We want a violinist for the building-toy range: a figure that children of eight and up build from loose pieces, switch on, and watch dance and play. It's silent; the fun is seeing the body bob and the bow saw. Plan on 20,000 kits a year. It has to go together by hand, without tools, from no more than 140 pieces, and no single joint should need more than about 25 N of push.

Playing, it should stay within 310 mm high, 200 mm wide and 280 mm long, and weigh under 400 g ready to run. I want at least 10 mm of bob and 10 mm of bow stroke, each somewhere between 50 and 100 times a minute. It must dance on the spot, not wander off the table, and stay up on a surface tilted by 5 degrees. Kids will grab the bow while it runs, and nothing may break when they do. It needs a switch on the figure that also reverses it. Power is our usual 9 V, 2.8 W at rated load, from household cells that last at least 10 hours of play. Indoor use only.

Everything must fit our system: 8 mm grid, 4.9 mm pin holes with a 6.2 x 0.8 mm recess at each mouth, 4.7 mm cross axles with 1.8 mm arms, and the 16 mm square four-contact power plug. We're a plastics moulder, and our moulds are shared across kits, so any new shape has to earn its place in other kits too. The assembly bench is small: it can put together the powered units, but the child builds all the rest.

## Design

## What the dance and the grabbed bow ask for

The figure needs two motions from 2.8 W: a bob of 10 mm or more and a bow stroke of 10 mm or more. About 320 g rides above the legs. On a crank of 5.66 mm throw that takes 0.32 × 9.81 × 5.66 = 18 N mm at the worst angle. The hard case is a held bow, when the stalled motor's whole torque goes into the bow drive.

## Cells first, because they are the heaviest item

Playing draws about 0.12 A.

| Supply | Mass | Play time | Verdict |
|---|---|---|---|
| One 9 V block | about 45 g | 0.5 Ah / 0.12 A = 4 h | too short |
| Six AAA | about 70 g | 1 Ah / 0.12 A = 8 h | too short |
| Six AA | 138 g | 2 Ah / 0.12 A = 17 h | chosen |

The six cells stand in two rows of three in a 56 x 32.6 x 64 mm box, which becomes the torso. Between the legs it would lower the centre of mass, but the gap there is only 56 mm, which leaves no room beside the box for the switch and the plug.

## One motor, two motions

| Choice | Result |
|---|---|
| Two motors | 5.6 W rated, twice the limit |
| One motor upright between hips and box | adds 48 mm: 277 + 48 = 325 mm high, over 310 |
| One motor lying behind the hips | 240 mm long, 277 mm high; chosen |

A size 130 motor turns at 8,200 rpm. Two planetary stages of 1 + 42/12 = 4.5 give 20.25 to 1, so 405 rpm free, with 0.036 N m rated and 0.11 N m stalled. An 11-module axle runs forward from it with two 12-tooth bevel pinions, one for the hips and one for an upright spine.

## Dancing without walking

A single crank on each side would let the body pitch about its pins. So each hip has two 24-tooth crank gears, 32 mm apart, with an 8-tooth pinion between them on 16 mm centres. A five-hole beam joins both crank pins. The body stays level and travels a circle 11.3 mm across, and the shared pinion carries the cranks through dead centre in step.

Legs half a turn apart would walk about 23 mm a turn. They would also leave the body on one foot, whose inner face is 28 mm from the middle, so it would topple. Both legs therefore stand at the same crank angle and the feet stay down.

The hips turn at 12/20 × 8/24 = 1/5 of motor speed. Lifting needs 18/5 = 3.6 N mm at the motor, or perhaps 8 N mm with friction, against 36 rated. At that load the motor runs near 375 rpm: 75 bobs a minute.

## Sawing a bow across a neck

The spine turns at a third of motor speed. Its 20-tooth gear drives a 36-tooth gear, one of whose pin holes, 8 mm from the axis, is the bow crank. The bent right arm is the connecting rod. It swings a 13-hole hand lever, pivoted at its middle, by about 20 degrees. With 48 mm to the wrist, the bow moves 13.6 mm across the figure, 70 times a minute.

The grid puts those two gears √13 × 8 = 28.8 mm apart, though their teeth want 28. With 0.8 mm addenda they would overlap by only 0.76 mm. Addenda of 1.15 mm overlap by 1.46 mm.

The violin is a 15-hole beam with two 40-tooth gears as its body. The bow can't pass through a gear, so it crosses the neck between the front gear and a peg. Its wrist is free and those two guide it, with an estimated 0.1 to 2.4 mm of play.

## Pieces, materials and moulds

At 20,000 kits, moulding suits every plastic piece. The shapes stay general, so other kits can use them.

| Pieces | Material | Process and what it asks |
|---|---|---|
| Beams, frames, arms, bushes, connectors, axle joiner, cross blocks, rim | ABS | injection moulding; cored pockets, drafted holes |
| Axles, pins | acetal | injection moulding, parted lengthwise |
| Crank, violin, 20-tooth and planet gears | acetal | injection moulding, pin gate |
| Hip and bevel pinions, motor housing, carriers | PA6 | injection moulding |
| 36-tooth gears, motor nose and cap, box mouldings | ABS | injection moulding; slides for side openings |
| Tyre | TPE | injection moulding, stripped off its core |
| Bridge and terminal contacts | stainless spring steel 301 | stamping and folding, nickel finish |
| Link contacts, cross link | brass C260 | stamping with dimples, nickel finish |
| Switch board | FR4 | drilled, soldered |

Every powered mesh pairs unlike materials, to limit wear when dry. Axles run in plain 4.9 mm holes: speeds are at most 405 rpm, and ball bearings would add pieces.

Bought parts are the motor, its brass pinion and capacitor, switch, fuse, lamp, socket, plug with lead, cells and screws.

## The lead and the switch

The 200 mm ribbon leaves the motor upward, passes the spine, rounds the back of the box and plugs in on the figure's left. All of this rides on the torso, so nothing flexes in play. The three-position switch stops and reverses the motor. A 0.75 A resettable fuse on the board, beside the switch, protects the supply, and the motor has a self-resetting thermal fuse of its own.

## Who builds what

The bench builds the motor up on its nose, planets in plain view, and fits out the box. The child then adds the motor frame and drive axle, the hip frames and gears, the box, the spine and deck, the arms, violin and head, the legs, and last the plug. For new cells, each cover slides sideways 4.2 mm and lifts off; at the back the motor lead has to be pushed aside first.

## Against the brief

- **Pieces:** 120 of 140, counting each powered unit as one. Met.
- **Push:** about 10 N per pin end and 10 to 20 N per slit axle hub, both estimates. To be tested, above all on the hubs without a slit (motor output, hip pinions, rim), which are tighter, on the tyre, which stretches by a tenth over the rim's flange, and on the drive axle, which grips the rear bevel pinion while it enters the motor. Two hubs at once may take 20 to 40 N, or more as the motor's has no slit, against the 25 allowed, so one of those two grips must be eased before release. No piece meets more than two pins at once, 2 × 10 = 20 N. The box sits on two pins at opposite corners, since four would take about 40 N, and the deck beam on two, since three would take about 30 N. Both hold less firmly for it, and that hold has to be tested. The spine's cross block would need 20 to 40 N to slide onto two axle ends at once, so it takes its two axle pins first, one by one, then snaps into the frame with them, also at 20 N.
- **Size while playing:** 277 of 310 mm high, 172 of 200 wide, 240 long, or 251 of 280 with the sway. Met.
- **Mass:** about 355 g with cells, under 400. Met as an estimate.
- **Bob and bow:** 11.3 mm at 75 a minute; 13.6 mm at 70 a minute; asked are 10 mm and 50 to 100. Met on calculation at 9 V; below about 6.7 V the bow falls under 50.
- **On the spot:** met; the feet don't step, and to keep them from sliding the sway needs a friction of only 0.35 / 9.81 = 0.04, where ABS on a table gives 0.2 or more.
- **5 degree tilt:** with the cranks rearmost, the centre of mass is about 24 mm inside the heel and 144 mm up, so it tips at about 9.5 degrees. The sway, at 0.35 m/s², uses 2 of those. Met on paper; to be tested.
- **Power:** 9 V × 0.31 A = 2.8 W at rated torque. Met.
- **Play time:** 17 h estimated, against 10. To be tested, down to 6.7 V.
- **Switch, reverse, system fit and building without tools:** met; the slider gives forward, off and reverse, holes, axles and plug have the system's sizes, and the child's joints only snap or press.
- **Shapes for other kits:** not shown. Which are new, and which kits will share them, is still to be settled with you.
- **Held bow:** missed on paper, still to be tested, and the weakest point. The spine sees 0.11 × 3 = 0.33 N m. Its cross section has a torsion constant near 15 mm⁴, so shear is 330 × 1.8 / 15 = 40 MPa, about acetal's yield in shear. The gear also pushes the upper frame sideways, 44 mm behind the box, and pins let go at about 10 N, so that frame will probably spring loose first. Before release the lower 36-tooth gear must become a clutch gear that slips before the pins let go; its torque has to be worked out and tested, and it costs a new mould that other kits must share. The model doesn't have this clutch yet.

Two smaller compromises remain. The bow has only 0.1 mm of play at its tightest heading, so the tolerances of gear, peg and pins must be added up before release, and the bow tested for binding. The head turns from -86 to +12 degrees before it meets the rear violin gear.

design.py (build123d, millimetres) builds the pieces and their assembly, and ends with product, the parts list, where each made piece names the folder of its shop programs. Its other words: bodies: what moves as one, the first standing still; joins: how the copies of a body hold; joints: a tree, each at 0 in the pose drawn; holds_by: the pair that keeps a setting, or hand, or load; stops: copies that meet at the end of a range; loops: pins that close a linkage; couples: gears, screws, belts and cables; cables: drawn only; order: each copy with the way it comes from, and how far; show: about six seconds of the product at work; set: formed after fitting; along: threaded on before the wire is fixed; planet: wheels on a carrier; yearly: how many are made in a year; spec: the ratings, loads, sizes and flows of such a product; drives: what moves each axis; tools: tool points with their payload. Part 1 of 3:

FILE: design.py
"""Violinist building-block robot: a kit of 120 pieces. One motor bobs the body on four hip cranks and saws the bow."""

from functools import cache
from math import acos, asin, atan, atan2, cos, degrees, dist, hypot, pi, radians, sin, tan

from build123d import *


# Building system: 8 mm grid, 4.9 pin holes, cross axles, gears of module 1
PITCH = 8
DRAFT, CORE_DRAFT, SIDE_DRAFT = 0.5, 1, 0.7  # outer walls; bores and pockets; holes on one core
SLOPE, CORE_SLOPE = tan(radians(DRAFT)), tan(radians(CORE_DRAFT))
BEAM_W, BEAM_H = 7.4, 7.8
HOLE_D = 4.9
RECESS_D, RECESS_H = 6.2, 0.8
BEAM_RIM, RING_D = 1.2, 7.2
CORE_H, CORE_RIB = 2.8, 2
WALL = 1.2
PIN_D, PIN_BORE = 4.7, 3
COLLAR_D, COLLAR_H, COLLAR_FLATS = 5.9, 1.6, 5.4
LIP_D, LIP_W, LIP_BACK, LIP_RAMP, LIP_ENTRY = 5.2, 3, 1, 0.3, 30  # a pin end goes in and comes out with about 10 N
PIN_SHORT, SLIT_W, SLIT_L = 0.3, 1.6, 6.8
GRIP_D, GRIP_W = HOLE_D + 0.09, 0.9  # ribs of a friction pin
AXLE_D, AXLE_ARM, AXLE_NOSE = 4.7, 1.8, 2.2
CROSS_D, CROSS_FREE_D, CROSS_ARM = AXLE_D - 0.09, 4.8, AXLE_ARM + 0.05  # a slit hub springs open by the 0.09: a push of 10 to 20 N
CROSS_LAND, SOCKET_LAND, JOINER_LAND = 3, 5, 6.2
HUB_SLIT_W, WINDOW_W, JOINER_WEB = 1, 1.2, 1
LEAD_IN = 0.4
END_PLAY = 0.1
WAIST_D, FLANGE_H = 5.9, 1.2
SOCKET_FLOOR = 5  # of a connector's axle socket, from its cross hole; its wall sets the head 1 mm high
FRAME_X, FRAME_Y = 2 * PITCH, 3 * PITCH
FRAME_POCKET, FRAME_RING_D = 2.6, 8.1
ARM_LONG, ARM_BEND, ARM_SHORT = 6, 2, 2  # modules

# Gears: no profile shift, so that any two mesh at half the sum of their teeth
PRESSURE = 20
BACKLASH = 0.08  # off each tooth
ADDENDUM, DEDENDUM = 0.8, 1.3
PINION_TIP, PINION_ROOT, PINION_NECK = 1, 1, 1.05
DOUBLE_TIP = 1.15  # long enough for the 20 and the 36 to mesh across 2 x 3 holes as well
PINION_TEETH, CRANK_TEETH, VIOLIN_TEETH = 8, 24, 40
BEVEL_TEETH, SMALL_TEETH, LARGE_TEETH = 12, 20, 36
GEAR_FACE, GEAR_WEB, GEAR_RIM, GEAR_RIB = 3.7, 1.4, 1.2, 1
BOSS_D, BOSS_H, HUB_REACH, PLATE_R = 6.6, 6.2, 4.4, 11.8
SHORT_SLIT, MIDDLE_SLIT, LONG_SLIT = 3.6, 6.4, 8  # from the axis
BEVEL_FACE = 2
FACE_GAP, FACE_FLANK, FACE_DEPTH, FACE_L = 1.75, 23, 1.3, 3

# Head
RIM_D, RIM_W, RIM_SEAT_D = 30.4, 20, 27.6
RIM_HOLE_D, RIM_HOLE_R, RIM_HOLES = 3.8, 8.4, 6
CAP_D, CAP_BORE, CAP_H = 12, 7.8, 4.5
BOLT_D, BOLTS = 1, 10
TYRE_D, TYRE_W, TYRE_WALL, TYRE_SHOULDER = 37, 22, 2.4, 2.4
TREAD_W, TREAD_H, TREAD_PITCH, TREAD_GROOVES = 1.1, 0.7, 3, 4
NOTCH_W, NOTCH_L, NOTCH_H, NOTCHES = 1.6, 3.6, 1.2, 30

# Motor: z is its axis, the output face is z = 0, y is up
MOTOR_D, MOTOR_L = 24, 48
NOSE_L, NOSE_WALL, NOSE_BORE = 10, 7, 22
NOSE_POCKET_H = 5.8
BASE_W, BASE_Y, BASE_H, BASE_LIP = 15.8, -12.6, 1.6, 0.9
TAB_ANGLES = (45, 135)
TAB_R, TAB_ROOT, TAB_TIP, TAB_END = 10.8, 10, 6, 18
BARB_H, BARB_L = 0.5, 1.6
FACET_R, FACET_W, FLUTE_W, FLUTE_H = 11.4, 3.6, 2.4, 0.8
SCOOP_W, SCOOP_Z, SCOOP_H = 4.4, -5, 0.6
LATCH_W, LATCH_L, LATCH_Z = 3, 1.6, -21.5
FINE_MODULE, SUN_TEETH, PLANET_TEETH, PLANETS = 0.4, 12, 15, 3
RING_TEETH = SUN_TEETH + 2 * PLANET_TEETH
STAGE_RATIO = 1 + RING_TEETH / SUN_TEETH
ORBIT_R = FINE_MODULE * (SUN_TEETH + PLANET_TEETH) / 2
SUN_SHIFT, FINE_TIP, FINE_ROOT = 0.25, 0.9, 1.2
PLANET_W, PLANET_PIN_D, RUN_PLAY, TOOTH_LEAD = 3, 2, 0.2, 0.3
CARRIER_D, CARRIER_T = 14.6, 1.4
PLANET_RECESS_D, GATE_ROOM = 4.2, 0.5
OUTPUT_D, OUTPUT_L = 6.8, 8.3
STAGE_2_Z = -OUTPUT_L - CARRIER_T - END_PLAY  # front faces of the planets
STAGE_1_Z = STAGE_2_Z - PLANET_W - CARRIER_T - 2 * END_PLAY
BULKHEAD_Z, BULKHEAD_T = STAGE_1_Z - PLANET_W - END_PLAY, 1.6
CAN_Z = BULKHEAD_Z - BULKHEAD_T
CAN_D, CAN_FLATS, CAN_L, CAN_CAP = 20.1, 15.1, 25, 5  # size 130 motor
CAN_BOSS_D, CAN_BOSS_H, SHAFT_D, SHAFT_L = 6.1, 1.6, 2, 9
BELL_BOSS_D, BELL_BOSS_H = 10, 2.3  # on the end bell, FA-130 outline
TAG_X, TAG_L = 6.6, 2.4
ROOM_D, ROOM_FLATS = 20.3, 18.6
END_CAP_T, END_CAP_SPIGOT = 1.1, 2.4
PROP_R, PROP_ANGLE = 7.4, 40  # four ribs in the cap bear on the end bell
BEAD_H, BEAD_W = 0.35, 8  # the cap's two beads
CORE_D, CORES, LEAD_GAP = 1.3, 4, 1.1  # the ribbon lead, and the gap that pinches it

# Battery box: centred on its body, with the robot's axes
BOX_X, BOX_Y, BOX_Z, BOX_R, BOX_EDGE = 28, 16.3, 32, 8, 0.8
ROOM_X, ROOM_Y, ROOM_Z = 26.5, 15, 30.3
RAIL_IN, RAIL_OUT, RAIL_Z, RAIL_RIB = 4.3, 11.9, 40, 1.2
DOOR_X, DOOR_LOW, DOOR_HIGH, DOOR_R, DOOR_WIDE_X = 19.4, -27, 20, 3.5, -20.2
DOOR_GAP, DOOR_T, DOOR_SLIDE = 0.15, 1.2, 4.2
DOOR_MIDDLE = (DOOR_LOW + DOOR_HIGH) / 2
GROOVE_W, GROOVE_H, GROOVE_PITCH, GROOVE_X = 1.2, 0.2, 3, 13.5
GROOVE_LENGTHS = (12, 12, 12, 12, 12, 9, 6, 3)
TONGUE_L, TONGUE_W, TONGUE_Y, TONGUE_T = 3.4, 24, 14.2, 1.2
CLIP_IN, CLIP_OUT, CLIP_T, CLIP_ROOT, CLIP_TIP = 11, 13.6, 1, -18.5, -16.3
CLIP_BARB, CLIP_RAMP, CLIP_PAD_X, CLIP_PAD_Y = 0.6, 0.5, -18.8, 15.2
CELL_D, CELL_L, PIP_D, PIP_H = 14.3, 50.3, 5.1, 1.2  # IEC LR6 (AA); the box takes any from 49.2 to 50.5 long and up to 14.5 across
CELL_PITCH, CELL_Y, CELL_FOOT = 14.5, 7.75, -26.9
CELL_XS = tuple(-5 + k * CELL_PITCH for k in (-1, 0, 1))
CELL_TILT, CELL_PIVOTS = 20, {True: (4.5, 18.4), False: (CELL_Y, 19)}  # how a cell swings out, plus up or down
DIVIDER_T, HOLDER_Y, HOLDER_Z, PARTITION_X, BACK_Y = 0.9, 14.7, 28.9, 17, 9.5
PLATE_T, DIMPLE_D, DIMPLE_H = 0.2, 1.8, 0.6  # a cell stands on a dimple in a fixed plate, since IEC 60086 lets its minus end lie 0.5 behind its rim
SHELF_Z, TROUGH_W, TROUGH_H, FENCE_H = CELL_FOOT - DIMPLE_H - PLATE_T, 10, 1.4, 3.2
STOP_Z, STOP_W = 24.3, 2  # a cell's flat end meets its stop here, the shoulder of its plus end a pip lower
TILT_W, TILT_Z, PIP_LEAST = 8, 13, 1
SIGN_L, SIGN_W, SIGN_H, SIGN_X, SIGN_ZS = 3, 0.9, 0.3, -4, (-20, 8)
STRIP_T, STRIP_IN, STRIP_W, STRIP_R = 0.15, 2.9, 7.6, 0.9  # contacts
FOLD_R, FOLD_X, FOLD_ANGLE, LEAF_L, CREST_ANGLE, LEAF_TIP = 1.8, 4.7, 163, 6.9, 70, 2
FOLD_FREE = 18  # open, the crest stands 7.3 high: a cell presses it by 0.7 to 2 with 1 to 3 N, and meets its stop at 3, within the leaf's spring
TERMINAL_REACH, TAG_BEND, SOLDER_TAG = 4, 5.3, 3
LINK_FOOT, LINK_L = 6.8, 21
CROSS_LINK_W, CROSS_LINK_X, CROSS_LINK_R = 9.8, -21.7, 0.5
PEG_X, PEG_D, PEG_HOLE, PEG_H = -23.6, 1.7, 1.9, 3  # as moulded; it is heat-staked over the cross link
PEG_HEAD_D, PEG_HEAD_H, PEG_WINDOW_H = 3, 1, 6  # the staking tip reaches in through the divider's window
LINK_DIMPLES = [(s * CELL_PITCH / 2, 0) for s in (1, -1)]
CROSS_LINK_DIMPLES = [(CELL_XS[0] - PEG_X, s * (STRIP_IN + STRIP_W / 2)) for s in (1, -1)]
FINGER_W, FINGER_T, FINGER_BARB, FINGER_NOSE = 3, 1, 0.4, 1.5
BOARD_X, BOARD_L, BOARD_W, BOARD_T = 19.6, 46, 24, 1.2
BOARD_SCREWS, BOARD_HOLE = (-0.5, 20), 2.4
WIRE_PADS = ((20.5, -8), (20.5, 8))
SCREW_D, SCREW_L, SCREW_HEAD_D, SCREW_HEAD_H, PILOT_D, SCREW_BOSS_D = 2.2, 6.5, 4.2, 1.8, 1.7, 4.4
CASE_SCREW_X, CASE_SCREW_Z, CASE_PAD_Z = 23.5, 30.1, 29.1
TIE_X = CELL_XS[0] + CELL_PITCH / 2  # a screw between each pair of rails ties the shell's open side to the holder
EAR_Z, TIE_Z = CASE_SCREW_Z - SCREW_L - LEAD_IN, BOX_Z - SCREW_L - LEAD_IN
PILOT_X, BOSS_X = BOARD_X + BOARD_T - SCREW_L - 1, 15.2
SLIDER_Z, SLIDER_L, SLIDER_TOP, SLIDER_FLANGE_W, SWITCH_STEP, OVERTRAVEL = 10, 22, 29.2, 11, 2, 0.5
EYE_X = 33
SWITCH_L, SWITCH_W, SWITCH_H, LEVER_W, LEVER_H = 12, 6.6, 4.5, 2, 2.4
SWITCH_PINS = [(x, y) for y in (-1.5, 1.5) for x in (-3, -1, 1, 3)]
SOCKET_Z, SOCKET_W, SOCKET_FOOT, SOCKET_PITCH = -16, 15.8, 11, 2.5
STUD_D, STUD_H, PLUG_H, OUTLET_W, OUTLET_L = 4.8, 1.7, 6.4, 7.2, 1.6
LAMP_Z, LAMP_D, LAMP_PITCH = -5.6, 2, 2.5
FUSE_L, FUSE_W, FUSE_H = 4.5, 3.2, 1  # size 1812
LEAD_D, LEAD_L, LEAD_HOLE = 0.6, 1.2, 0.9  # soldered pins under the board

# Pose. Places are in modules from the middle of the hip block; the figure faces -y
CRANK_THROW = 0.5  # each crank pin lies half a module above and behind its gear's axis
LEG_DROP = 11
HIP_Z = BEAM_W / 2 + (LEG_DROP - CRANK_THROW) * PITCH
FOOT_LEVEL = CRANK_THROW - LEG_DROP
NOSE_J, SPINE_J = 10.5, 7
BOX_LEVEL, DECK_LEVEL = 8, 14
SHOULDER_LEVEL, ARM_LEVEL, HAND_LEVEL, BOW_LEVEL = (DECK_LEVEL + n for n in (1, 2, 3, 4))
HEAD_LEVEL = BOW_LEVEL + 2
BOW_CRANK = (-2, 4)
HAND_PIVOT, HAND_HALF = (-7, -4), 6
VIOLIN_POST, LEFT_SHOULDER = (5, 0), (7, 0)
VIOLIN_HAND, VIOLIN_PEG, VIOLIN_GEARS = 8, 10, (1, 6)  # holes from the post
NECK_RANGE = (-86, 12)  # the neck's bush meets the rear violin gear at one end, the tyre at the other
HEAD_TURN, VIOLIN_GEAR_TURN = 11, -6

ABS, POM, NYLON, SPRING_STRIP, SOFT_STRIP = "ABS", "acetal (POM)", "PA6", "stainless spring steel 301", "brass C260"


def polar(r, angle, centre=(0, 0)):
    return centre[0] + r * cos(radians(angle)), centre[1] + r * sin(radians(angle))


def bearing(a, b):
    return degrees(atan2(b[1] - a[1], b[0] - a[0]))


def corner(a, to_a, b, to_b):
    """The point at these distances from a and b that lies to the left of the line from a to b."""
    span = dist(a, b)
    return polar(to_a, bearing(a, b) + degrees(acos((to_a**2 + span**2 - to_b**2) / (2 * to_a * span))), a)


def turned(*profile):
    """A solid of revolution about z, from (radius, z) corners."""
    with BuildPart() as body:
        with BuildSketch(Plane.XZ):
            with BuildLine():
                Polyline(*profile, close=True)
            make_face()
        revolve(axis=Axis.Z)
    return body.part


def mirrored(*profile):
    """A profile that ends on z = 0, continued below it."""
    return (*profile, *((r, -z) for r, z in reversed(profile) if z))


@cache
def pin_hole():
    """The system's pin hole, with a recess at each mouth for a pin's collar or lip."""
    floor = BEAM_H / 2 - RECESS_H
    return turned(*mirrored((0, PITCH / 2), (RECESS_D / 2, PITCH / 2), (RECESS_D / 2, floor), (HOLE_D / 2 + floor * CORE_SLOPE, floor), (HOLE_D / 2, 0)))


@cache
def side_hole():
    """A pin hole that one core forms from +z, so that it narrows all the way through from the usual mouth."""
    half, floor = PITCH / 2, BEAM_H / 2 - RECESS_H
    bore = [(HOLE_D / 2 + floor * CORE_SLOPE - (floor - z) * tan(radians(SIDE_DRAFT)), z) for z in (floor, -half)]
    return turned((0, half), (RECESS_D / 2, half), (RECESS_D / 2, floor), *bore, (0, -half))


@cache
def cross_socket(depth, land):
    """A cross hole from its chamfered mouth on z = 0 down to a straight land. The flanks carry the torque; only the two arms along x grip."""
    ease, flank = depth - land, CROSS_ARM / 2
    side = [(flank, -depth), (flank, -ease), (flank + ease * CORE_SLOPE, -LEAD_IN), (flank + ease * CORE_SLOPE + LEAD_IN, 0)]
    with BuildPart() as hole:
        for plane, d in ((Plane.YZ, CROSS_D), (Plane.XZ, CROSS_FREE_D)):
            with BuildPart():
                with BuildSketch(plane):
                    Polygon(*side, *((-u, z) for u, z in reversed(side)), align=None)
                extrude(amount=HOLE_D, both=True)
                add(turned((0, -depth), (d / 2, -depth), (d / 2, -ease), (CROSS_FREE_D / 2 + 0.03, 0), (0, 0)), mode=Mode.INTERSECT)
    return hole.part


@cache
def cross_hole(length=BEAM_H, slit=None):
    """The system's cross hole, with its land in the middle. A slit between two places on y lets the hub spring open."""
    with BuildPart() as hole:
        add(Pos(0, 0, length / 2) * cross_socket(length / 2, min(CROSS_LAND, length - 2) / 2))
        if slit:
            with BuildSketch():
                with Locations((0, sum(slit) / 2)):
                    SlotOverall(slit[1] - slit[0], HUB_SLIT_W, rotation=90)
            extrude(amount=length / 2, taper=-DRAFT)
        mirror(about=Plane.XY)
    return hole.part


def windows(z0, z1):
    """A slot through both sides of a round hub, so that its two halves spring."""
    return block((-WINDOW_W / 2, WINDOW_W / 2), (-PITCH / 2, PITCH / 2), (z0, z1))


def bars(runs, width):
    """Round-ended bars along runs from hole to hole."""
    with BuildSketch() as outline:
        for a, b in runs:
            with Locations(((a[0] + b[0]) / 2, (a[1] + b[1]) / 2)):
                SlotCenterToCenter(dist(a, b), width, rotation=bearing(a, b))
    return outline.sketch


def beam(*runs, crosses=(), slotted=None):
    """A beam along runs given in modules, with a hole at every pitch and cored pockets between the holes. crosses: place, and the way its slit runs."""
    runs = [tuple((x * PITCH, y * PITCH) for x, y in run) for run in runs]
    crosses = {(x * PITCH, y * PITCH): way for (x, y), way in crosses}
    drilled = [run for k, run in enumerate(runs) if k != slotted]
    holes = {tuple(round(v) for v in polar(k * PITCH, bearing(a, b), a)) for a, b in drilled for k in range(round(dist(a, b) / PITCH) + 1)}
    slots = [(polar(PITCH, bearing(a, b), a), polar(PITCH, bearing(b, a), b)) for a, b in runs if (a, b) not in drilled]
    with BuildSketch() as pockets:
        add(bars(runs, BEAM_W - 2 * BEAM_RIM))
        add(bars(runs, CORE_RIB), mode=Mode.SUBTRACT)
        with Locations(*holes):
            Circle(RING_D / 2, mode=Mode.SUBTRACT)
        if slots:
            add(bars(slots, RING_D), mode=Mode.SUBTRACT)
    with BuildPart() as coring:
        extrude(Pos(0, 0, -BEAM_H / 2) * pockets.sketch, CORE_H, taper=CORE_DRAFT)
        if slots:
            extrude(Pos(0, 0, -BEAM_H / 2) * bars(slots, RECESS_D), RECESS_H)
        mirror(about=Plane.XY)
    with BuildPart() as part:
        extrude(bars(runs, BEAM_W), BEAM_H / 2, both=True, taper=CORE_DRAFT)
        add(coring.part, mode=Mode.SUBTRACT)
        if slots:
            extrude(bars(slots, HOLE_D), BEAM_H / 2, both=True, taper=-CORE_DRAFT, mode=Mode.SUBTRACT)
        with Locations(*sorted(holes - set(crosses))):
            add(pin_hole(), mode=Mode.SUBTRACT)
        for place, way in crosses.items():
            add(Pos(*place) * Rot(0, 0, way - 90) * cross_hole(slit=(0, SHORT_SLIT)), mode=Mode.SUBTRACT)
    return part.part


def make_beam_3():
    return beam(((0, 0), (2, 0)))


def make_beam_5():
    return beam(((0, 0), (4, 0)))


def make_beam_7():
    return beam(((0, 0), (6, 0)))


def make_beam_9():
    return beam(((0, 0), (8, 0)))


def make_beam_13():
    return beam(((0, 0), (12, 0)))


def make_beam_15():
    return beam(((0, 0), (14, 0)))


def make_l_beam():
    return beam(((0, 0), (4, 0)), ((0, 0), (0, 2)))


def make_t_beam():
    return beam(((0, -1), (0, 1)), ((0, 0), (2, 0)))


def make_bent_arm():
    elbow, wrist, tip = (ARM_LONG, 0), (ARM_LONG + ARM_BEND, ARM_BEND), (ARM_LONG + ARM_BEND, ARM_BEND + ARM_SHORT)
    return beam(((0, 0), elbow), (elbow, wrist), (wrist, tip), crosses=(((0, 0), 0), (tip, -90)), slotted=1)


def frame_opening(grow=0):
    """The frame's opening, which widens downward."""
    with BuildPart() as opening:
        with BuildSketch(Plane.XY.offset(BEAM_H / 2)):
            Rectangle(2 * (FRAME_X + grow) - BEAM_H, 2 * (FRAME_Y + grow) - BEAM_H)
        extrude(amount=-PITCH, taper=-CORE_DRAFT)
    return opening.part


def make_frame():
    """5 x 7 holes, long along y. Upright holes alternate with level ones."""
    half = BEAM_H / 2
    sides = [Plane((s * (FRAME_X + half), 0, 0), (0, s, 0), (s, 0, 0)) for s in (1, -1)]
    ends = [Plane((0, s * (FRAME_Y + half), 0), (-s, 0, 0), (0, s, 0)) for s in (1, -1)]
    with BuildSketch() as outline:
        RectangleRounded(2 * FRAME_X + BEAM_H, 2 * FRAME_Y + BEAM_H, half)
    with BuildSketch() as end_pockets:
        Rectangle(3 * PITCH + 1.4, BEAM_H - 2 * BEAM_RIM)
        with GridLocations(PITCH, 0, 3, 1):
            Circle(RING_D / 2, mode=Mode.SUBTRACT)
        with GridLocations(PITCH, 0, 2, 1):
            Rectangle(2, CORE_RIB, mode=Mode.SUBTRACT)
    with BuildSketch(Plane.XY.offset(-half)) as side_pockets:
        with GridLocations(2 * FRAME_X + RECESS_H / 2, 2 * PITCH, 2, 3):
            Rectangle(BEAM_H - 2 * BEAM_RIM - RECESS_H / 2, PITCH + 1.4)
        with GridLocations(2 * FRAME_X, 2 * PITCH, 2, 4):
            Circle(FRAME_RING_D / 2, mode=Mode.SUBTRACT)
    with BuildPart() as coring:  # from above and below, round the tubes of the level holes
        extrude(side_pockets.sketch, CORE_H, taper=CORE_DRAFT)
        mirror(about=Plane.XY)
        with GridLocations(0, 2 * PITCH, 1, 3):
            Cylinder(RING_D / 2 - END_PLAY, 3 * FRAME_X, rotation=(0, 90, 0), mode=Mode.SUBTRACT)
    level_holes = [face * Pos(k * step, 0, -half) for faces, step in ((ends, PITCH), (sides, 2 * PITCH)) for face in faces for k in (-1, 0, 1)]
    with BuildSketch() as arch:  # the inner recesses open downward for the mould
        r = RECESS_D / 2
        Circle(r)
        Polygon((r, 0), (-r, 0), (-r - END_PLAY, -half - 1), (r + END_PLAY, -half - 1), align=None)
    with BuildPart() as recesses:
        for place in level_holes:
            extrude(place * arch.sketch, -PITCH / 2)
        add(frame_opening(RECESS_H), mode=Mode.INTERSECT)
    with BuildPart() as part:
        extrude(outline.sketch, half, both=True, taper=CORE_DRAFT)
        add([frame_opening(), recesses.part, coring.part], mode=Mode.SUBTRACT)
        with GridLocations(2 * FRAME_X, 2 * PITCH, 2, 4):
            add(pin_hole(), mode=Mode.SUBTRACT)
        extrude([f for face in ends for f in (face * end_pockets.sketch).faces()], -FRAME_POCKET, mode=Mode.SUBTRACT)
        with Locations(*level_holes):
            add(side_hole(), mode=Mode.SUBTRACT)
    return part.part


def pin_end(modules, friction):
    """One snapping end of a pin, from its collar along +z. Its two halves spring inward, along x; the lip is ramped both ways."""
    end, catch, r = modules * PITCH - PIN_SHORT, modules * PITCH - LIP_BACK, PIN_D / 2
    crest, nose = catch + LIP_RAMP, end - END_PLAY
    with BuildPart() as part:
        add(turned((0, catch), (r, catch), (LIP_D / 2, crest), (LIP_D / 2 - (nose - crest) * tan(radians(LIP_ENTRY)), nose), (r - 0.2, end), (0, end)))
        Box(LIP_D + 1, LIP_W, 2 * end, mode=Mode.INTERSECT)
        add(turned((0, 0), (r, 0), (r, crest), (r - 0.2, end), (0, end)))
        if friction:
            with BuildSketch(Plane.XY.offset(COLLAR_H / 2)):
                Rectangle(LIP_D, GRIP_W)
                Circle(GRIP_D / 2, mode=Mode.INTERSECT)
            extrude(amount=catch - COLLAR_H / 2 - LEAD_IN)
        with BuildSketch(Plane.XZ):
            with Locations((0, end)):
                SlotOverall(2 * SLIT_L, SLIT_W, rotation=90)
            if modules > 1:  # the ribs in the middle beam spring on a slot of their own
                with Locations((0, PITCH / 2 + LEAD_IN)):
                    SlotOverall(SLIT_L - LEAD_IN, SLIT_W, rotation=90)
        extrude(amount=LIP_D, both=True, mode=Mode.SUBTRACT)
        add(turned((0, COLLAR_H / 2), (PIN_BORE / 2 - modules * 0.07, COLLAR_H / 2), (PIN_BORE / 2, end), (0, end)), mode=Mode.SUBTRACT)
    return part.part


def axle_bar(start, end):
    """A cross axle; each end has a chamfer and a slender nose that opens the hub."""
    r = AXLE_D / 2
    nose = [(r - LEAD_IN, 0), (r - 0.1, 0.3), (r, AXLE_NOSE)]
    with BuildPart() as part:
        with BuildSketch(Plane.XY.offset(start)):
            Rectangle(PITCH, AXLE_ARM)
            Rectangle(AXLE_ARM, PITCH)
        extrude(amount=end - start)
        add(turned((0, start), *((u, start + z) for u, z in nose), *((u, end - z) for u, z in reversed(nose)), (0, end)), mode=Mode.INTERSECT)
    return part.part


def pin(upper, friction):
    """A collar at the origin, one module of pin below it and the upper end above."""
    with BuildPart() as part:
        Cylinder(COLLAR_D / 2, COLLAR_H)
        Box(COLLAR_FLATS, PITCH, COLLAR_H, mode=Mode.INTERSECT)  # the gate's stub stays clear of the recess
        add(pin_end(1, friction), rotation=(180, 0, 0))
        add(upper)
    return part.part


def make_friction_pin():
    return pin(pin_end(1, True), True)


def make_smooth_pin():
    return pin(pin_end(1, False), False)


def make_long_pin():
    return pin(pin_end(2, True), True)


def axle_pin(friction):
    """Half pin, half axle. The collar lies wholly on the pin's side, in the hole's recess."""
    with BuildPart() as part:
        add(axle_bar(-PITCH, PITCH - LEAD_IN))
        split(bisect_by=Plane.XY)
        Cylinder(COLLAR_D / 2, COLLAR_H / 2, align=(Align.CENTER, Align.CENTER, Align.MAX))
        add(pin_end(1, friction), rotation=(180, 0, 0))
    return part.part


def make_friction_axle_pin():
    return axle_pin(True)


def make_smooth_axle_pin():
    return axle_pin(False)


def axle(modules):
    return axle_bar(END_PLAY, modules * PITCH - END_PLAY)


def make_axle_3():
    return axle(3)


def make_axle_4():
    return axle(4)


def make_axle_7():
    return axle(7)


def make_axle_11():
    return axle(11)


def make_axle_12():
    return axle(12)


def spool():
    """A bush: a slotted waist between two flanges."""
    half = BEAM_H / 2
    with BuildPart() as part:
        add(turned(*mirrored((0, half), (BEAM_W / 2, half), (BEAM_W / 2, half - FLANGE_H), (WAIST_D / 2 + 0.35, half - FLANGE_H - 0.1))))
        add(windows(FLANGE_H + 0.1 - half, half - FLANGE_H - 0.1), mode=Mode.SUBTRACT)
    return part.part


def make_bush():
    with BuildPart() as part:
        add(spool())
        add(cross_hole(), mode=Mode.SUBTRACT)
    return part.part


def make_joiner():
    """Two sprung sockets; both axles bottom on the web between them."""
    half = PITCH - END_PLAY
    with BuildPart() as part:
        with BuildSketch():
            Circle(BEAM_W / 2)
        extrude(amount=half, both=True, taper=DRAFT)
        for way in (Rot(0, 0, 0), Rot(180, 0, 0)):
            add([way * Pos(0, 0, half) * cross_socket(half - JOINER_WEB / 2, JOINER_LAND), way * windows(JOINER_WEB / 2, half - FLANGE_H)], mode=Mode.SUBTRACT)
    return part.part


def make_cross_block():
    """Three modules along x: a cross hole along z at each end, a pin hole along y in the middle."""
    with BuildPart() as part:
        with BuildSketch():
            SlotCenterToCenter(2 * PITCH, BEAM_H)
        extrude(amount=BEAM_H / 2, both=True, taper=CORE_DRAFT)
        with PolarLocations(PITCH, 2):
            add(cross_hole(slit=(0, SHORT_SLIT + LEAD_IN)), rotation=(0, 0, 90), mode=Mode.SUBTRACT)
        add(pin_hole(), rotation=(90, 0, 0), mode=Mode.SUBTRACT)
    return part.part


def make_connector():
    """An upright cross hole, and an axle socket along +x."""
    start, end = PITCH / 2 + LEAD_IN, 1.5 * PITCH - END_PLAY
    waist, along = WAIST_D / 2 + 0.35, Rot(0, 90, 0)
    with BuildPart() as part:
        with BuildSketch(Plane.XY.offset(-BEAM_H / 2)):
            back = start + FLANGE_H / 2
            Polygon((0, -BEAM_W / 2), (back, -BEAM_W / 2), (back + END_PLAY, 0), (back, BEAM_W / 2), (0, BEAM_W / 2), align=None)
        extrude(amount=BEAM_H)
        with BuildSketch(Plane.XZ):
            Rectangle(2 * start - FLANGE_H - 2 * END_PLAY, BEAM_H - 2 * FLANGE_H - 2 * END_PLAY)
        extrude(amount=BEAM_W / 2, both=True, taper=-CORE_DRAFT, mode=Mode.SUBTRACT)
        add(spool())
        add(along * turned((0, start - 0.2), (waist, start - 0.2), (waist, end - FLANGE_H - 0.1), (BEAM_W / 2, end - FLANGE_H), (BEAM_W / 2, end), (0, end)))
        add([cross_hole(), along * Pos(0, 0, end) * cross_socket(end - SOCKET_FLOOR, SOCKET_LAND)], mode=Mode.SUBTRACT)
        add(along * windows(SOCKET_FLOOR + LEAD_IN, end - FLANGE_H - 0.1), mode=Mode.SUBTRACT)
    return part.part


def teeth_outline(teeth, module=1, shift=0, tip=ADDENDUM, root=DEDENDUM, thin=BACKLASH, phase=0, cone=0, neck=None):
    """Involute teeth, the first at phase pitches from +x; neck: their width at the root, if undercut.
    With a cone angle: a bevel gear's section through its outer pitch circle."""
    pitch_r, alpha, lean = module * teeth / 2, radians(PRESSURE), radians(cone)
    virtual_r = pitch_r / cos(lean)
    base_r = virtual_r * cos(alpha)

    def flank(h):
        roll = acos(min(base_r / (virtual_r + h), 1))
        half = (module * (pi / 2 + 2 * shift * tan(alpha)) - thin) / (2 * virtual_r) + tan(alpha) - alpha - tan(roll) + roll
        r = pitch_r + h * cos(lean)
        return r / (1 - h * sin(lean) * tan(lean) / pitch_r), degrees(half * (virtual_r + h) / r)

    top, bottom = module * (tip + shift), module * (shift - root)
    start = bottom if base_r - virtual_r < bottom + 0.2 * module else base_r - virtual_r
    side = [flank(h) for h in (start, (start + top) / 2, top)]
    foot = flank(bottom)
    if neck:
        foot = foot[0], degrees(neck / 2 / foot[0])
    with BuildLine() as tooth:
        for way in (1, -1):
            ThreePointArc(*(polar(r, way * half) for r, half in side))
            if start > bottom:
                Line(polar(foot[0], way * foot[1]), polar(side[0][0], way * side[0][1]))
        Line(polar(side[-1][0], -side[-1][1]), polar(*side[-1]))
        Line(polar(*foot), polar(foot[0], 360 / teeth - foot[1]))
    return Sketch([Face(Wire([edge.rotate(Axis.Z, (k + phase) * 360 / teeth) for k in range(teeth) for edge in tooth.edges()]))])


def make_gear_8():
    with BuildPart() as part:
        extrude(teeth_outline(PINION_TEETH, tip=PINION_TIP, root=PINION_ROOT, neck=PINION_NECK), GEAR_FACE / 2 + LEAD_IN, both=True)
        Cylinder(PINION_TEETH / 2 - PINION_ROOT, BEAM_H)
        add(cross_hole(), mode=Mode.SUBTRACT)
    return part.part


def spur_wheel(teeth, phase, pins, slit):
    """A toothed rim on a thin web, with bosses for its pin holes. The hub is a full module long: it is the shoulder that keeps a pin's tip off the next beam."""
    inner = teeth / 2 - DEDENDUM - GEAR_RIM
    with BuildPart() as part:
        extrude(teeth_outline(teeth, phase=phase), GEAR_FACE / 2, both=True)
        Cylinder(inner, GEAR_FACE, mode=Mode.SUBTRACT)
        Cylinder(inner, GEAR_WEB)
        with Locations(*pins):
            Cylinder(BOSS_D / 2, BOSS_H)
        if teeth == VIOLIN_TEETH:  # a raised plate with four more cross holes, and four ribs out to the rim
            with BuildSketch():
                Rectangle(2 * PLATE_R, 2 * PLATE_R, rotation=45)
                Rectangle(2 * PLATE_R - 1, 2 * PLATE_R - 1, mode=Mode.INTERSECT)
            extrude(amount=BOSS_H / 2, both=True)
            for angle in (45, 135):
                Box(2 * inner + GEAR_RIM, GEAR_RIB, GEAR_FACE, rotation=(0, 0, angle))
            with PolarLocations(PITCH, 4):
                add(cross_hole(BOSS_H, (-MIDDLE_SLIT, MIDDLE_SLIT)), mode=Mode.SUBTRACT)
        Cylinder(BOSS_D / 2, BOSS_H)
        with BuildSketch():
            SlotOverall(2 * HUB_REACH, CROSS_ARM + 2 * GEAR_RIB)
        extrude(amount=BEAM_H / 2, both=True)
        with Locations(*pins):
            add(pin_hole(), mode=Mode.SUBTRACT)
        add(cross_hole(slit=(-slit, slit)), mode=Mode.SUBTRACT)
    return part.part


def square(x, y):
    """A place and its three quarter turns."""
    return [(x, y), (-y, x), (-x, -y), (y, -x)]


def make_gear_24():
    return spur_wheel(CRANK_TEETH, 0.5, square(PITCH / 2, PITCH / 2), LONG_SLIT)


def make_gear_40():
    near, far = PITCH / 2, 1.5 * PITCH
    return spur_wheel(VIOLIN_TEETH, 0, square(near, near) + square(far, near) + square(far, -near), HUB_REACH)


def make_bevel_12():
    """Its back is z = 0 and its teeth look along +z; their heels lie a quarter module from the back."""
    heel, apex = PITCH / 4, SMALL_TEETH / 2
    section = teeth_outline(BEVEL_TEETH, tip=0.75, root=1.1, cone=degrees(atan(BEVEL_TEETH / SMALL_TEETH)))
    with BuildPart() as part:
        loft([Pos(0, 0, heel) * section, Pos(0, 0, heel + BEVEL_FACE) * scale(section, 1 - BEVEL_FACE / apex, about=(0, 0, 0), mode=Mode.PRIVATE)], ruled=True)
        add(turned((0, END_PLAY), (BEAM_W / 2, END_PLAY), (BEAM_W / 2 + LEAD_IN, heel), (0, heel)))
        length, slit = heel + BEVEL_FACE - END_PLAY, SHORT_SLIT - 0.5
        add(Pos(0, 0, END_PLAY + length / 2) * cross_hole(length, (-slit, slit)), mode=Mode.SUBTRACT)
    return part.part


def double_bevel(teeth):
    """Spur teeth round the middle, which run on over both faces as bevel teeth for the 12-tooth pinion."""
    r, half, rise = teeth / 2, BEAM_H / 2, PITCH - BEVEL_TEETH / 2
    ray = Vector(r, 0, -BEVEL_TEETH / 2)  # from the cones' apex, a module above the gear, to the pitch circle
    tip = r + DOUBLE_TIP
    gap = [(way * (FACE_GAP / 2 + h * tan(radians(FACE_FLANK))), h) for way, h in ((1, -FACE_DEPTH), (1, 1.9), (-1, 1.9), (-1, -FACE_DEPTH))]
    with BuildPart() as groove:
        ConvexPolyhedron([Plane(Vector(0, 0, PITCH) + ray * f, (0, 1, 0), ray).from_local_coords((u * f, h * f)) for f in (0.9 - FACE_L / r, 1.1) for u, h in gap], align=None)
        split(bisect_by=Plane((r - FACE_L, 0, half), z_dir=(1, 0, 2 * CORE_SLOPE)))
        mirror(about=Plane.XY)
    with BuildPart() as part:
        add(turned(*mirrored((0, half), (r - 1.8, half), (r + 0.4, rise + 0.7), (tip + 0.2, 1))))
        extrude(teeth_outline(teeth, tip=DOUBLE_TIP, phase=0.5), PITCH, both=True, mode=Mode.INTERSECT)
        with PolarLocations(0, teeth):
            add(groove.part, mode=Mode.SUBTRACT)
    return part.part


def cored_wheel(teeth, pins, crosses):
    """A double bevel gear, cored from both faces. crosses: the place of each cross hole on y, and its slit."""
    with BuildSketch() as pockets:
        Circle(teeth / 2 - FACE_L + (-GEAR_RIB if pins else LEAD_IN))
        with Locations(*((0, y) for y, _ in crosses)):
            Circle(BOSS_D / 2, mode=Mode.SUBTRACT)
        if pins:
            with Locations(*pins):
                Circle(BEAM_W / 2, mode=Mode.SUBTRACT)
            for angle in (45, 135):
                Rectangle(teeth, GEAR_RIB, rotation=angle, mode=Mode.SUBTRACT)
    with BuildPart() as part:
        add(double_bevel(teeth))
        for side in (1, -1):
            extrude(Rot(90 - 90 * side, 0, 0) * Pos(0, 0, -BEAM_H / 2) * pockets.sketch, (BEAM_H - GEAR_WEB) / 2, taper=CORE_DRAFT, mode=Mode.SUBTRACT)
        if pins:
            with Locations(*pins):
                add(pin_hole(), mode=Mode.SUBTRACT)
                with Locations((0, 0, BEAM_H / 2), (0, 0, -BEAM_H / 2)):  # these bosses end at the recess floor
                    Cylinder(PITCH / 2, 2 * RECESS_H, mode=Mode.SUBTRACT)
        for y, slit in crosses:
            add(Pos(0, y) * cross_hole(slit=slit), mode=Mode.SUBTRACT)
    return part.part


def make_gear_20():
    return cored_wheel(SMALL_TEETH, [], [(0, (-MIDDLE_SLIT, MIDDLE_SLIT))])


def make_gear_36():
    """One slit runs through its three cross holes."""
    reach = PITCH + HUB_REACH
    return cored_wheel(LARGE_TEETH, [(PITCH, 0), (-PITCH, 0)], [(0, (-reach, reach)), (PITCH, None), (-PITCH, None)])


def make_rim():
    """The face looks along +z."""
    r, seat, half, hub = RIM_D / 2, RIM_SEAT_D / 2, RIM_W / 2, BOSS_D / 2
    bore = seat - WALL
    dish = ((r - WALL, half), (seat - 0.6, half - WALL), (bore, half - 2.6), (bore - 0.1, half - 5), (bore - 0.6, half - 5.6))
    with BuildPart() as part:
        add(turned(*mirrored((0, half), (r, half), (r, half - WALL), (seat, half - WALL - 0.1))))
        add(turned((0, half), *dish, (bore - 0.8, 0), (0, 0)), mode=Mode.SUBTRACT)
        add(turned((0, -half), (bore + 0.1, -half), (bore - 0.1, -GEAR_WEB), (0, -GEAR_WEB)), mode=Mode.SUBTRACT)
        add(turned((CAP_BORE / 2 - 0.3, 0), (CAP_BORE / 2, CAP_H), (CAP_D / 2, CAP_H), (CAP_D / 2 + 0.2, 0)))
        add(turned((0, 0), (hub + 0.1, 0), (hub, -BEAM_H), (0, -BEAM_H)))
        with BuildSketch():  # valve
            with Locations((0, -CAP_D / 2 - 0.4)):
                Circle(WALL)
        extrude(amount=CAP_H, taper=DRAFT)
        with PolarLocations(RIM_HOLE_R, RIM_HOLES):
            Cylinder(RIM_HOLE_D / 2, 4 * GEAR_WEB, mode=Mode.SUBTRACT)
        with Locations((0, 0, CAP_H)), PolarLocations((CAP_D + CAP_BORE) / 4, BOLTS, 180 / BOLTS):
            Cylinder(BOLT_D / 2, BOLT_D, mode=Mode.SUBTRACT)
        add(Pos(0, 0, -BEAM_H / 2) * cross_hole(), mode=Mode.SUBTRACT)
    return part.part


def make_tyre():
    r, half, seat, flange = TYRE_D / 2, TYRE_W / 2, RIM_SEAT_D / 2 - 0.02, RIM_D / 2 + END_PLAY
    bead = RIM_W / 2 - WALL - 0.15
    with BuildPart() as part:
        add(turned(*mirrored((r - TYRE_WALL, bead - TYRE_WALL - 1), (seat + 1, bead - TYRE_WALL), (seat, bead - TYRE_WALL), (seat, bead), (flange, bead),
                             (flange + 0.1, half - 0.4), (r - 1.9, half), (r - 0.7, half - 0.9), (r, half - TYRE_SHOULDER))))
        for k in range(TREAD_GROOVES):
            z = (k - (TREAD_GROOVES - 1) / 2) * TREAD_PITCH
            add(turned((r + 1, z - TREAD_W), (r - TREAD_H, z - TREAD_W / 3), (r - TREAD_H, z + TREAD_W / 3), (r + 1, z + TREAD_W)), mode=Mode.SUBTRACT)
        with Locations((0, 0, half), (0, 0, -half)), PolarLocations(r, NOTCHES):
            Box(2 * NOTCH_H, NOTCH_W, 2 * NOTCH_L, mode=Mode.SUBTRACT)
    return part.part


def round_bar(d, z0, z1, x=0, y=0):
    with BuildPart() as part:
        with Locations((x, y, (z0 + z1) / 2)):
            Cylinder(d / 2, abs(z1 - z0))
    return part.part


def block(xs, ys, zs):
    with BuildPart() as part:
        with Locations((sum(xs) / 2, sum(ys) / 2, sum(zs) / 2)):
            Box(*(abs(b - a) for a, b in (xs, ys, zs)))
    return part.part


def tab_plane(angle, r):
    """Flat on the motor's side, facing outward: its x runs round the motor, its y along the axis."""
    return Plane(polar(r, angle), polar(1, angle + 90), polar(1, angle))


def tab_outline(gap):
    with BuildSketch() as outline:
        root, tip = TAB_ROOT / 2 + gap, TAB_TIP / 2 + gap
        Polygon((root, 1 - NOSE_L), (-root, 1 - NOSE_L), (-tip, -NOSE_L - 3), (0.1 - tip, -TAB_END - gap), (tip - 0.1, -TAB_END - gap), (tip, -NOSE_L - 3), align=None)
    return outline.sketch


def make_motor_nose():
    """Pin holes and output bearing, with the base plate and two snap tabs."""
    r, top = MOTOR_D / 2, BASE_Y + BASE_H
    with BuildSketch(Plane.XY.offset(-NOSE_L)) as front:
        Circle(r)
        Rectangle(BASE_W, -BASE_Y, align=(Align.CENTER, Align.MAX))
    with BuildSketch(Plane.XY.offset(-NOSE_L)) as base:
        lip = BASE_W / 2 - WALL - 0.2
        half = [(BASE_W / 2, BASE_Y), (BASE_W / 2, top + BASE_LIP + 0.8), (lip - 1.6, top)]
        Polygon(*half, *((-x, y) for x, y in reversed(half)), align=None)
    with BuildSketch() as pockets:
        Circle(r - WALL)
        Circle(OUTPUT_D / 2 + 1.6, mode=Mode.SUBTRACT)
        with PolarLocations(PITCH, 4):
            Circle(RING_D / 2, mode=Mode.SUBTRACT)
    with BuildPart() as tab:
        extrude(tab_outline(0), WALL)
        split(bisect_by=Plane((0, 1 - NOSE_L, WALL), z_dir=(0, CORE_SLOPE, -1)))
    with BuildPart() as part:
        extrude(front.sketch, NOSE_L, taper=CORE_DRAFT)
        chamfer(part.faces().sort_by(Axis.Z)[-1].edges(), LEAD_IN)
        extrude(base.sketch, MOTOR_L - NOSE_L, dir=(0, 0, -1), taper=DRAFT)
        for angle in TAB_ANGLES:
            side = tab_plane(angle, TAB_R)
            add(side * tab.part)
            with BuildSketch(Plane(side.origin, -side.z_dir, side.x_dir)):
                Polygon((0, -TAB_END), (BARB_H, BARB_L - TAB_END - 0.4), (BARB_H, BARB_L - TAB_END), (0, BARB_L - TAB_END), align=None)
            extrude(amount=TAB_TIP / 2 - 0.2, both=True)
            with BuildSketch(Plane(polar(r, angle), -side.z_dir, side.x_dir)):  # the scoop at the tab's root
                Polygon((0, SCOOP_Z), (SCOOP_H, 2 - NOSE_L), (0, 0.4 - NOSE_L), (-1, 0.4 - NOSE_L), (-1, SCOOP_Z), align=None)
            extrude(amount=SCOOP_W / 2, both=True, mode=Mode.SUBTRACT)
        add(round_bar(NOSE_BORE, -NOSE_WALL, -NOSE_L), mode=Mode.SUBTRACT)
        for angle in TAB_ANGLES:
            with Locations(tab_plane(angle, TAB_R)):
                add(block((-TAB_TIP / 2, TAB_TIP / 2), (-NOSE_L, -NOSE_WALL), (-BARB_H, 0.3)))
        add(round_bar(OUTPUT_D + 2.8, -NOSE_WALL, END_PLAY - OUTPUT_L))
        extrude(pockets.sketch, NOSE_POCKET_H, dir=(0, 0, -1), taper=CORE_DRAFT, mode=Mode.SUBTRACT)
        with Locations((0, 0, -BEAM_H / 2)):
            bore = (OUTPUT_D + RUN_PLAY) / 2
            add(turned(*mirrored((0, NOSE_L / 2), (bore + NOSE_L / 2 * CORE_SLOPE, NOSE_L / 2), (bore, 0))), mode=Mode.SUBTRACT)
            with PolarLocations(PITCH, 4):
                add(pin_hole(), mode=Mode.SUBTRACT)
    return part.part


def motor_room(grow=0):
    with BuildSketch() as room:
        Circle(ROOM_D / 2 + grow)
        Rectangle(MOTOR_D, ROOM_FLATS + 2 * grow, mode=Mode.INTERSECT)
    return room.sketch


def cap_beads(play):
    """One at each side of the cap's spigot, so far inside its groove in the housing."""
    inside = END_CAP_T - MOTOR_L
    r, low, high = ROOM_D / 2 + (CAN_Z - inside) * SLOPE - play, inside + 0.6 + play, inside + END_CAP_SPIGOT - 0.1 - play
    with BuildPart() as beads:
        add(turned((r - 0.5, low), (r - 0.1, low), (r + BEAD_H, low + 0.45), (r + BEAD_H, low + 0.65), (r - 0.1, high), (r - 0.5, high)))
        Box(MOTOR_D, BEAD_W - 10 * play, 2 * MOTOR_L, mode=Mode.INTERSECT)
    return beads.part


def lead_way(depth):
    """Where the ribbon leaves, upward between housing and cap."""
    half, inside = CORES * CORE_D / 2 + 0.3, END_CAP_T - MOTOR_L
    return block((-half, half), (CAN_D / 3, MOTOR_D), (inside, inside + depth))


def fluting(angle, start):
    """A flat behind a snap tab with a flute at each side, from start to the motor's tail."""
    flat, edge = FACET_W / 2, FACET_W / 2 + FLUTE_W
    half = [(0, flat), (-FLUTE_H, edge), (2, edge + END_PLAY)]
    with BuildPart() as cut:
        with BuildSketch(Plane((*polar(FACET_R, angle), start), polar(1, angle), (0, 0, -1))):
            Polygon(*half, *((r, -u) for r, u in reversed(half)), align=None)
        extrude(amount=MOTOR_L)
    return cut.part


def make_motor_housing():
    """The ring gear of both stages in front, a bulkhead that centres the can, and the can's room behind."""
    r, end = MOTOR_D / 2, END_CAP_T - MOTOR_L
    front, teeth_z = -OUTPUT_L, STAGE_2_Z + END_PLAY
    with BuildSketch(Plane.XY.offset(-NOSE_L)) as outline:
        Circle(r)
        with Locations((0, BASE_Y + BASE_H + END_PLAY)):
            Rectangle(MOTOR_D, MOTOR_D, align=(Align.CENTER, Align.MIN), mode=Mode.INTERSECT)
    with BuildSketch(Plane.XY.offset(CAN_Z)) as ribs:
        with GridLocations(PITCH, CAN_FLATS + 0.2 + 3, 2, 2):
            Rectangle(WALL, 3)
    with BuildPart() as part:
        extrude(outline.sketch, -NOSE_L - end, dir=(0, 0, -1), taper=DRAFT)
        add(round_bar(NOSE_BORE - 0.3, front, -NOSE_L))
        mouth = FINE_MODULE * (RING_TEETH + 3) / 2
        add(turned((0, front), (mouth + 0.2, front), (mouth, teeth_z), (mouth - 1, teeth_z - TOOTH_LEAD), (0, teeth_z - TOOTH_LEAD)), mode=Mode.SUBTRACT)
        ring = teeth_outline(RING_TEETH, FINE_MODULE, -SUN_SHIFT, tip=1.15, root=0.6, thin=-BACKLASH / 2, phase=0.5)
        extrude(Pos(0, 0, BULKHEAD_Z) * ring, teeth_z - BULKHEAD_Z, dir=(0, 0, 1), mode=Mode.SUBTRACT)
        extrude(Pos(0, 0, CAN_Z) * motor_room(), CAN_Z - end, dir=(0, 0, -1), taper=-DRAFT, mode=Mode.SUBTRACT)
        extrude(ribs.sketch, CAN_L - 2 * CAN_CAP, dir=(0, 0, -1), taper=DRAFT)
        add(round_bar(CAN_BOSS_D + 0.15, CAN_Z, BULKHEAD_Z), mode=Mode.SUBTRACT)
        add([lead_way(LEAD_GAP), cap_beads(0)], mode=Mode.SUBTRACT)
        for angle in TAB_ANGLES:
            add(fluting(angle, -NOSE_L), mode=Mode.SUBTRACT)
            with Locations(tab_plane(angle, FACET_R)):
                add(block((-LATCH_W / 2, LATCH_W / 2), (LATCH_Z, LATCH_Z + LATCH_L), (-2, 1)), mode=Mode.SUBTRACT)
            with Locations(tab_plane(angle, TAB_R - END_PLAY)):
                add(block((-TAB_TIP / 2, TAB_TIP / 2), (-TAB_END - END_PLAY, BARB_L - TAB_END + END_PLAY), (-BARB_H, 1)), mode=Mode.SUBTRACT)
                add(block((-TAB_ROOT / 2, TAB_ROOT / 2), (front, -NOSE_L - END_PLAY), (-BARB_H, 2)), mode=Mode.SUBTRACT)
            extrude(tab_plane(angle, TAB_R - END_PLAY) * tab_outline(DOOR_GAP), 2, mode=Mode.SUBTRACT)
    return part.part


def make_motor_cap():
    """Snaps into the housing. Its ribs hold the can forward, clear of the end bell's boss, and its plate pinches the lead in the housing's notch."""
    inside = END_CAP_T - MOTOR_L
    grown = (CAN_Z - inside) * SLOPE
    with BuildSketch(Plane.XY.offset(inside)) as outline:
        shrunk = (-NOSE_L - inside) * SLOPE
        Circle(MOTOR_D / 2 - shrunk)
        with Locations((0, BASE_Y + BASE_H + END_PLAY + shrunk)):
            Rectangle(MOTOR_D, MOTOR_D, align=(Align.CENTER, Align.MIN), mode=Mode.INTERSECT)
    with BuildPart() as part:
        extrude(outline.sketch, END_CAP_T, dir=(0, 0, -1))
        extrude(Pos(0, 0, inside) * (motor_room(grown - 0.03) - motor_room(grown - WALL)), END_CAP_SPIGOT, dir=(0, 0, 1), taper=DRAFT)
        chamfer(part.faces().sort_by(Axis.Z)[-1].outer_wire().edges(), 0.3)
        add(cap_beads(0.03))
        for angle in (PROP_ANGLE, -PROP_ANGLE, 180 + PROP_ANGLE, 180 - PROP_ANGLE):
            add(block((PROP_R, ROOM_D / 2 - 0.6), (-WALL / 2, WALL / 2), (inside, CAN_Z - CAN_L)), rotation=(0, 0, angle))
        add([lead_way(END_CAP_SPIGOT), *(fluting(angle, inside) for angle in TAB_ANGLES)], mode=Mode.SUBTRACT)
    return part.part


def carrier(z):
    """A disc whose front face is at z, with the three pins of its planets behind it."""
    with BuildPart() as part:
        add(round_bar(CARRIER_D, z, z - CARRIER_T))
        with PolarLocations(ORBIT_R, PLANETS):
            back = z - CARRIER_T - PLANET_W
            add(turned((0, z), (PLANET_PIN_D / 2, z), (PLANET_PIN_D / 2, back + 0.3), (PLANET_PIN_D / 2 - 0.3, back), (0, back)))
    return part.part

def fine_gear(teeth, shift, z, width):
    """A gear of the motor from z rearward. Its teeth are chamfered at both ends, so that they find their mesh."""
    tip = FINE_MODULE * (teeth / 2 + shift + FINE_TIP) + END_PLAY
    with BuildPart() as part:
        extrude(Pos(0, 0, z) * teeth_outline(teeth, FINE_MODULE, shift, FINE_TIP, FINE_ROOT, BACKLASH / 2, 0.5), width, dir=(0, 0, -1))
        add(Pos(0, 0, z - width / 2) * turned(*mirrored((0, width / 2), (tip - 2 * TOOTH_LEAD, width / 2), (tip, width / 2 - TOOTH_LEAD))), mode=Mode.INTERSECT)
    return part.part


def make_motor_output():
    with BuildPart() as part:
        add(turned((0, 0), (OUTPUT_D / 2 - 0.3, 0), (OUTPUT_D / 2, -0.3), (OUTPUT_D / 2, -OUTPUT_L), (0, -OUTPUT_L)))
        add(carrier(-OUTPUT_L))
        add(cross_socket(PITCH - END_PLAY, SOCKET_LAND), mode=Mode.SUBTRACT)
    return part.part


def make_sun_carrier():
    """Carrier of the first stage and sun of the second. It runs on the can's shaft."""
    with BuildPart() as part:
        add(fine_gear(SUN_TEETH, SUN_SHIFT, STAGE_2_Z, PLANET_W + END_PLAY + TOOTH_LEAD))
        add(carrier(STAGE_2_Z - PLANET_W - END_PLAY))
        add(round_bar(SHAFT_D + RUN_PLAY, 0, CAN_Z), mode=Mode.SUBTRACT)
    return part.part


def make_planet():
    """The same either way up: both faces are recessed, and one recess holds the gate's stub."""
    with BuildPart() as part:
        add(fine_gear(PLANET_TEETH, -SUN_SHIFT, 0, PLANET_W))
        Cylinder((PLANET_PIN_D + RUN_PLAY) / 2, 2 * PLANET_W, mode=Mode.SUBTRACT)
        with Locations((0, 0, 0), (0, 0, -PLANET_W)):
            Cylinder(PLANET_RECESS_D / 2, 2 * GATE_ROOM, mode=Mode.SUBTRACT)
    return part.part


def make_motor_pinion():
    with BuildPart() as part:
        add(fine_gear(SUN_TEETH, SUN_SHIFT, STAGE_1_Z, PLANET_W - END_PLAY))
        add(round_bar(SHAFT_D - 0.03, 0, CAN_Z), mode=Mode.SUBTRACT)
    return part.part


def make_motor_can():
    with BuildPart() as part:
        for top, length, less in ((0, CAN_L - CAN_CAP, 0), (CAN_CAP - CAN_L, CAN_CAP, 1)):
            with BuildSketch(Plane.XY.offset(top)):
                Circle((CAN_D - less) / 2)
                Rectangle(CAN_D, CAN_FLATS - less, mode=Mode.INTERSECT)
            extrude(amount=-length)
        fillet(part.faces().sort_by(Axis.Z)[-1].edges(), 0.9)
        add([round_bar(CAN_BOSS_D, CAN_BOSS_H, 0), round_bar(BELL_BOSS_D, -CAN_L, -CAN_L - BELL_BOSS_H)])
        add(round_bar(SHAFT_D + 0.04, CAN_BOSS_H, -CAN_BOSS_H - 1), mode=Mode.SUBTRACT)
        for x in (TAG_X, -TAG_X):
            add(block((x - 0.2, x + 0.2), (-1, 1), (-CAN_L, -CAN_L - TAG_L)))
    return part.part


def make_motor_shaft():
    with BuildPart() as part:
        add(round_bar(SHAFT_D, -CAN_BOSS_H - 0.9, SHAFT_L))
        chamfer(part.edges().group_by(Axis.Z)[-1], 0.2)
    return part.part


def make_capacitor():
    """A ceramic disc that lies behind the can, below the end bell's boss, its two legs bent up to the tags."""
    d, z, wire = 3, -CAN_L - 1.4, 0.4
    y, knee = -(BELL_BOSS_D + d) / 2 - RUN_PLAY, (4.2, -4.6)
    with BuildPart() as part:
        add(round_bar(d, z - 0.9, z + 0.9, y=y))
        for s in (1, -1):
            with BuildSketch(Plane.XY.offset(z - wire / 2)):
                add(bars([((0, y), (s * knee[0], knee[1])), ((s * knee[0], knee[1]), (s * TAG_X, -1 - wire / 2))], wire))
            extrude(amount=wire)
    return part.part


def seen_from_front(y):
    """A plane across the box at y, with x to the right and z up. Its normal is -y."""
    return Plane.XZ.offset(-y)


def box_outline(x, y, r):
    with BuildSketch() as outline:
        half = [(x - y * SLOPE, -y), (x, 0), (x - y * SLOPE, y)]
        Polygon(*half, *((-u, -v) for u, v in half), align=None)
        fillet([v for v in outline.vertices() if abs(v.Y) > r], r)
    return outline.sketch


def room_z(x):
    """The inside of the shell's end wall, which opens toward -x by the draft."""
    return ROOM_Z + (ROOM_X - x) * SLOPE


def box_room(gap=0):
    """The inside of the shell, running out through its open side."""
    length, r = ROOM_X + BOX_X + 2, BOX_R - BOX_X + ROOM_X
    with BuildPart() as room:
        with BuildSketch():
            Polygon(*((x, s * (ROOM_Y - gap + (ROOM_X - x) * SLOPE)) for x, s in ((ROOM_X, -1), (ROOM_X, 1), (ROOM_X - length, 1), (ROOM_X - length, -1))), align=None)
            fillet(vertices().group_by(Axis.X)[-1], r)
        extrude(amount=BOX_Z, both=True)
        with BuildSketch(Plane.XZ):
            Polygon(*((x, s * (room_z(x) - gap)) for x, s in ((BOX_X, -1), (BOX_X, 1), (ROOM_X - length, 1), (ROOM_X - length, -1))), align=None)
        extrude(amount=BOX_Y, both=True, mode=Mode.INTERSECT)
    return room.part


def door_outline(gap):
    """A cover seen from the front: narrow over the cells, full length where it wraps round the open side."""
    far, wide, x, low, high, end = -BOX_X - 2, DOOR_WIDE_X - gap, DOOR_X - gap, DOOR_LOW + gap, DOOR_HIGH - gap, room_z(DOOR_WIDE_X) - gap
    with BuildSketch() as outline:
        Polygon((far, -room_z(far) + gap), (wide, -end), (wide, low), (x, low), (x, high), (wide, high), (wide, end), (far, room_z(far) - gap), align=None)
        fillet(outline.vertices().group_by(Axis.X)[-1], DOOR_R - gap)
        fillet([v for v in outline.vertices() if abs(v.X - wide) < 0.01 and abs(v.Y) < end - 1], DOOR_R - 0.5 + gap)
    return outline.sketch


def box_rail():
    """One of the four mounting rails, on the top end behind the middle: three pin holes along y, two along z."""
    floor, top, x, edge, depth = BOX_Z - 0.6, RAIL_Z + BEAM_H / 2, 2 * PITCH, 2 * PITCH + BEAM_H / 2, RAIL_OUT - RAIL_IN
    post, seat = 1.5 * PITCH, top - BEAM_H + RECESS_H
    zigzag = [(k * post / 2, RAIL_Z - 3.2 if k % 2 else floor + 0.5) for k in range(-2, 3)]
    with BuildSketch(seen_from_front(RAIL_IN)) as back:
        with Locations((0, floor)):
            Rectangle(2 * edge, top - floor, align=(Align.CENTER, Align.MIN))
    with BuildSketch(seen_from_front(RAIL_IN)) as ribs:
        with Locations((0, top)):
            Rectangle(2 * x, RAIL_RIB, align=(Align.CENTER, Align.MAX))
        with Locations((post, floor), (-post, floor)):
            Rectangle(RAIL_RIB, top - floor, align=(Align.CENTER, Align.MIN))
    with BuildPart() as lug:
        with BuildSketch(seen_from_front(RAIL_IN)):
            with Locations((edge, top)):
                Rectangle(edge - post, top - seat, align=Align.MAX)
        extrude(amount=depth, dir=(0, 1, 0), taper=DRAFT)
        with BuildSketch():
            with Locations((x, PITCH)):
                Circle(BEAM_H / 2)
                Rectangle(2 * PITCH, PITCH, align=(Align.CENTER, Align.MAX))
        extrude(amount=top, mode=Mode.INTERSECT)
        with BuildSketch(seen_from_front(RAIL_IN)):
            with Locations((edge, floor)):
                Rectangle(RAIL_RIB, seat + RECESS_H - floor, align=(Align.MAX, Align.MIN))
        extrude(amount=PITCH - RAIL_IN, dir=(0, 1, 0), taper=DRAFT)
        mirror(about=Plane.YZ)
    with BuildPart() as part:
        extrude(back.sketch, RAIL_RIB - END_PLAY, dir=(0, 1, 0))
        add(block((-post, post), (RAIL_IN, RAIL_IN + 0.6 + WALL), (floor, top)))
        extrude(ribs.sketch, depth - 0.4, dir=(0, 1, 0), taper=DRAFT)
        for run in zip(zigzag, zigzag[1:]):
            extrude(seen_from_front(RAIL_IN) * bars([run], RAIL_RIB + 0.1), depth - 0.6, dir=(0, 1, 0), taper=CORE_DRAFT)
        with BuildSketch(seen_from_front(RAIL_IN)):
            with Locations((0, RAIL_Z)), GridLocations(PITCH, 0, 3, 1):
                Circle(BEAM_W / 2)
        extrude(amount=depth, dir=(0, 1, 0), taper=CORE_DRAFT)
        add(lug.part)
        for s in (1, -1):
            add(round_bar(HOLE_D, seat, top, s * x, PITCH), mode=Mode.SUBTRACT)
            add(round_bar(RECESS_D, top - RECESS_H, top, s * x, PITCH), mode=Mode.SUBTRACT)
        add(block((-post + RAIL_RIB, post - RAIL_RIB), (RAIL_IN, RAIL_IN + 0.6), (RAIL_Z - RECESS_D / 2, top)), mode=Mode.SUBTRACT)
        with Locations(*(Pos(k * PITCH, PITCH, RAIL_Z) * Rot(-90, 0, 0) for k in (-1, 0, 1))):
            add(side_hole(), mode=Mode.SUBTRACT)
    return part.part
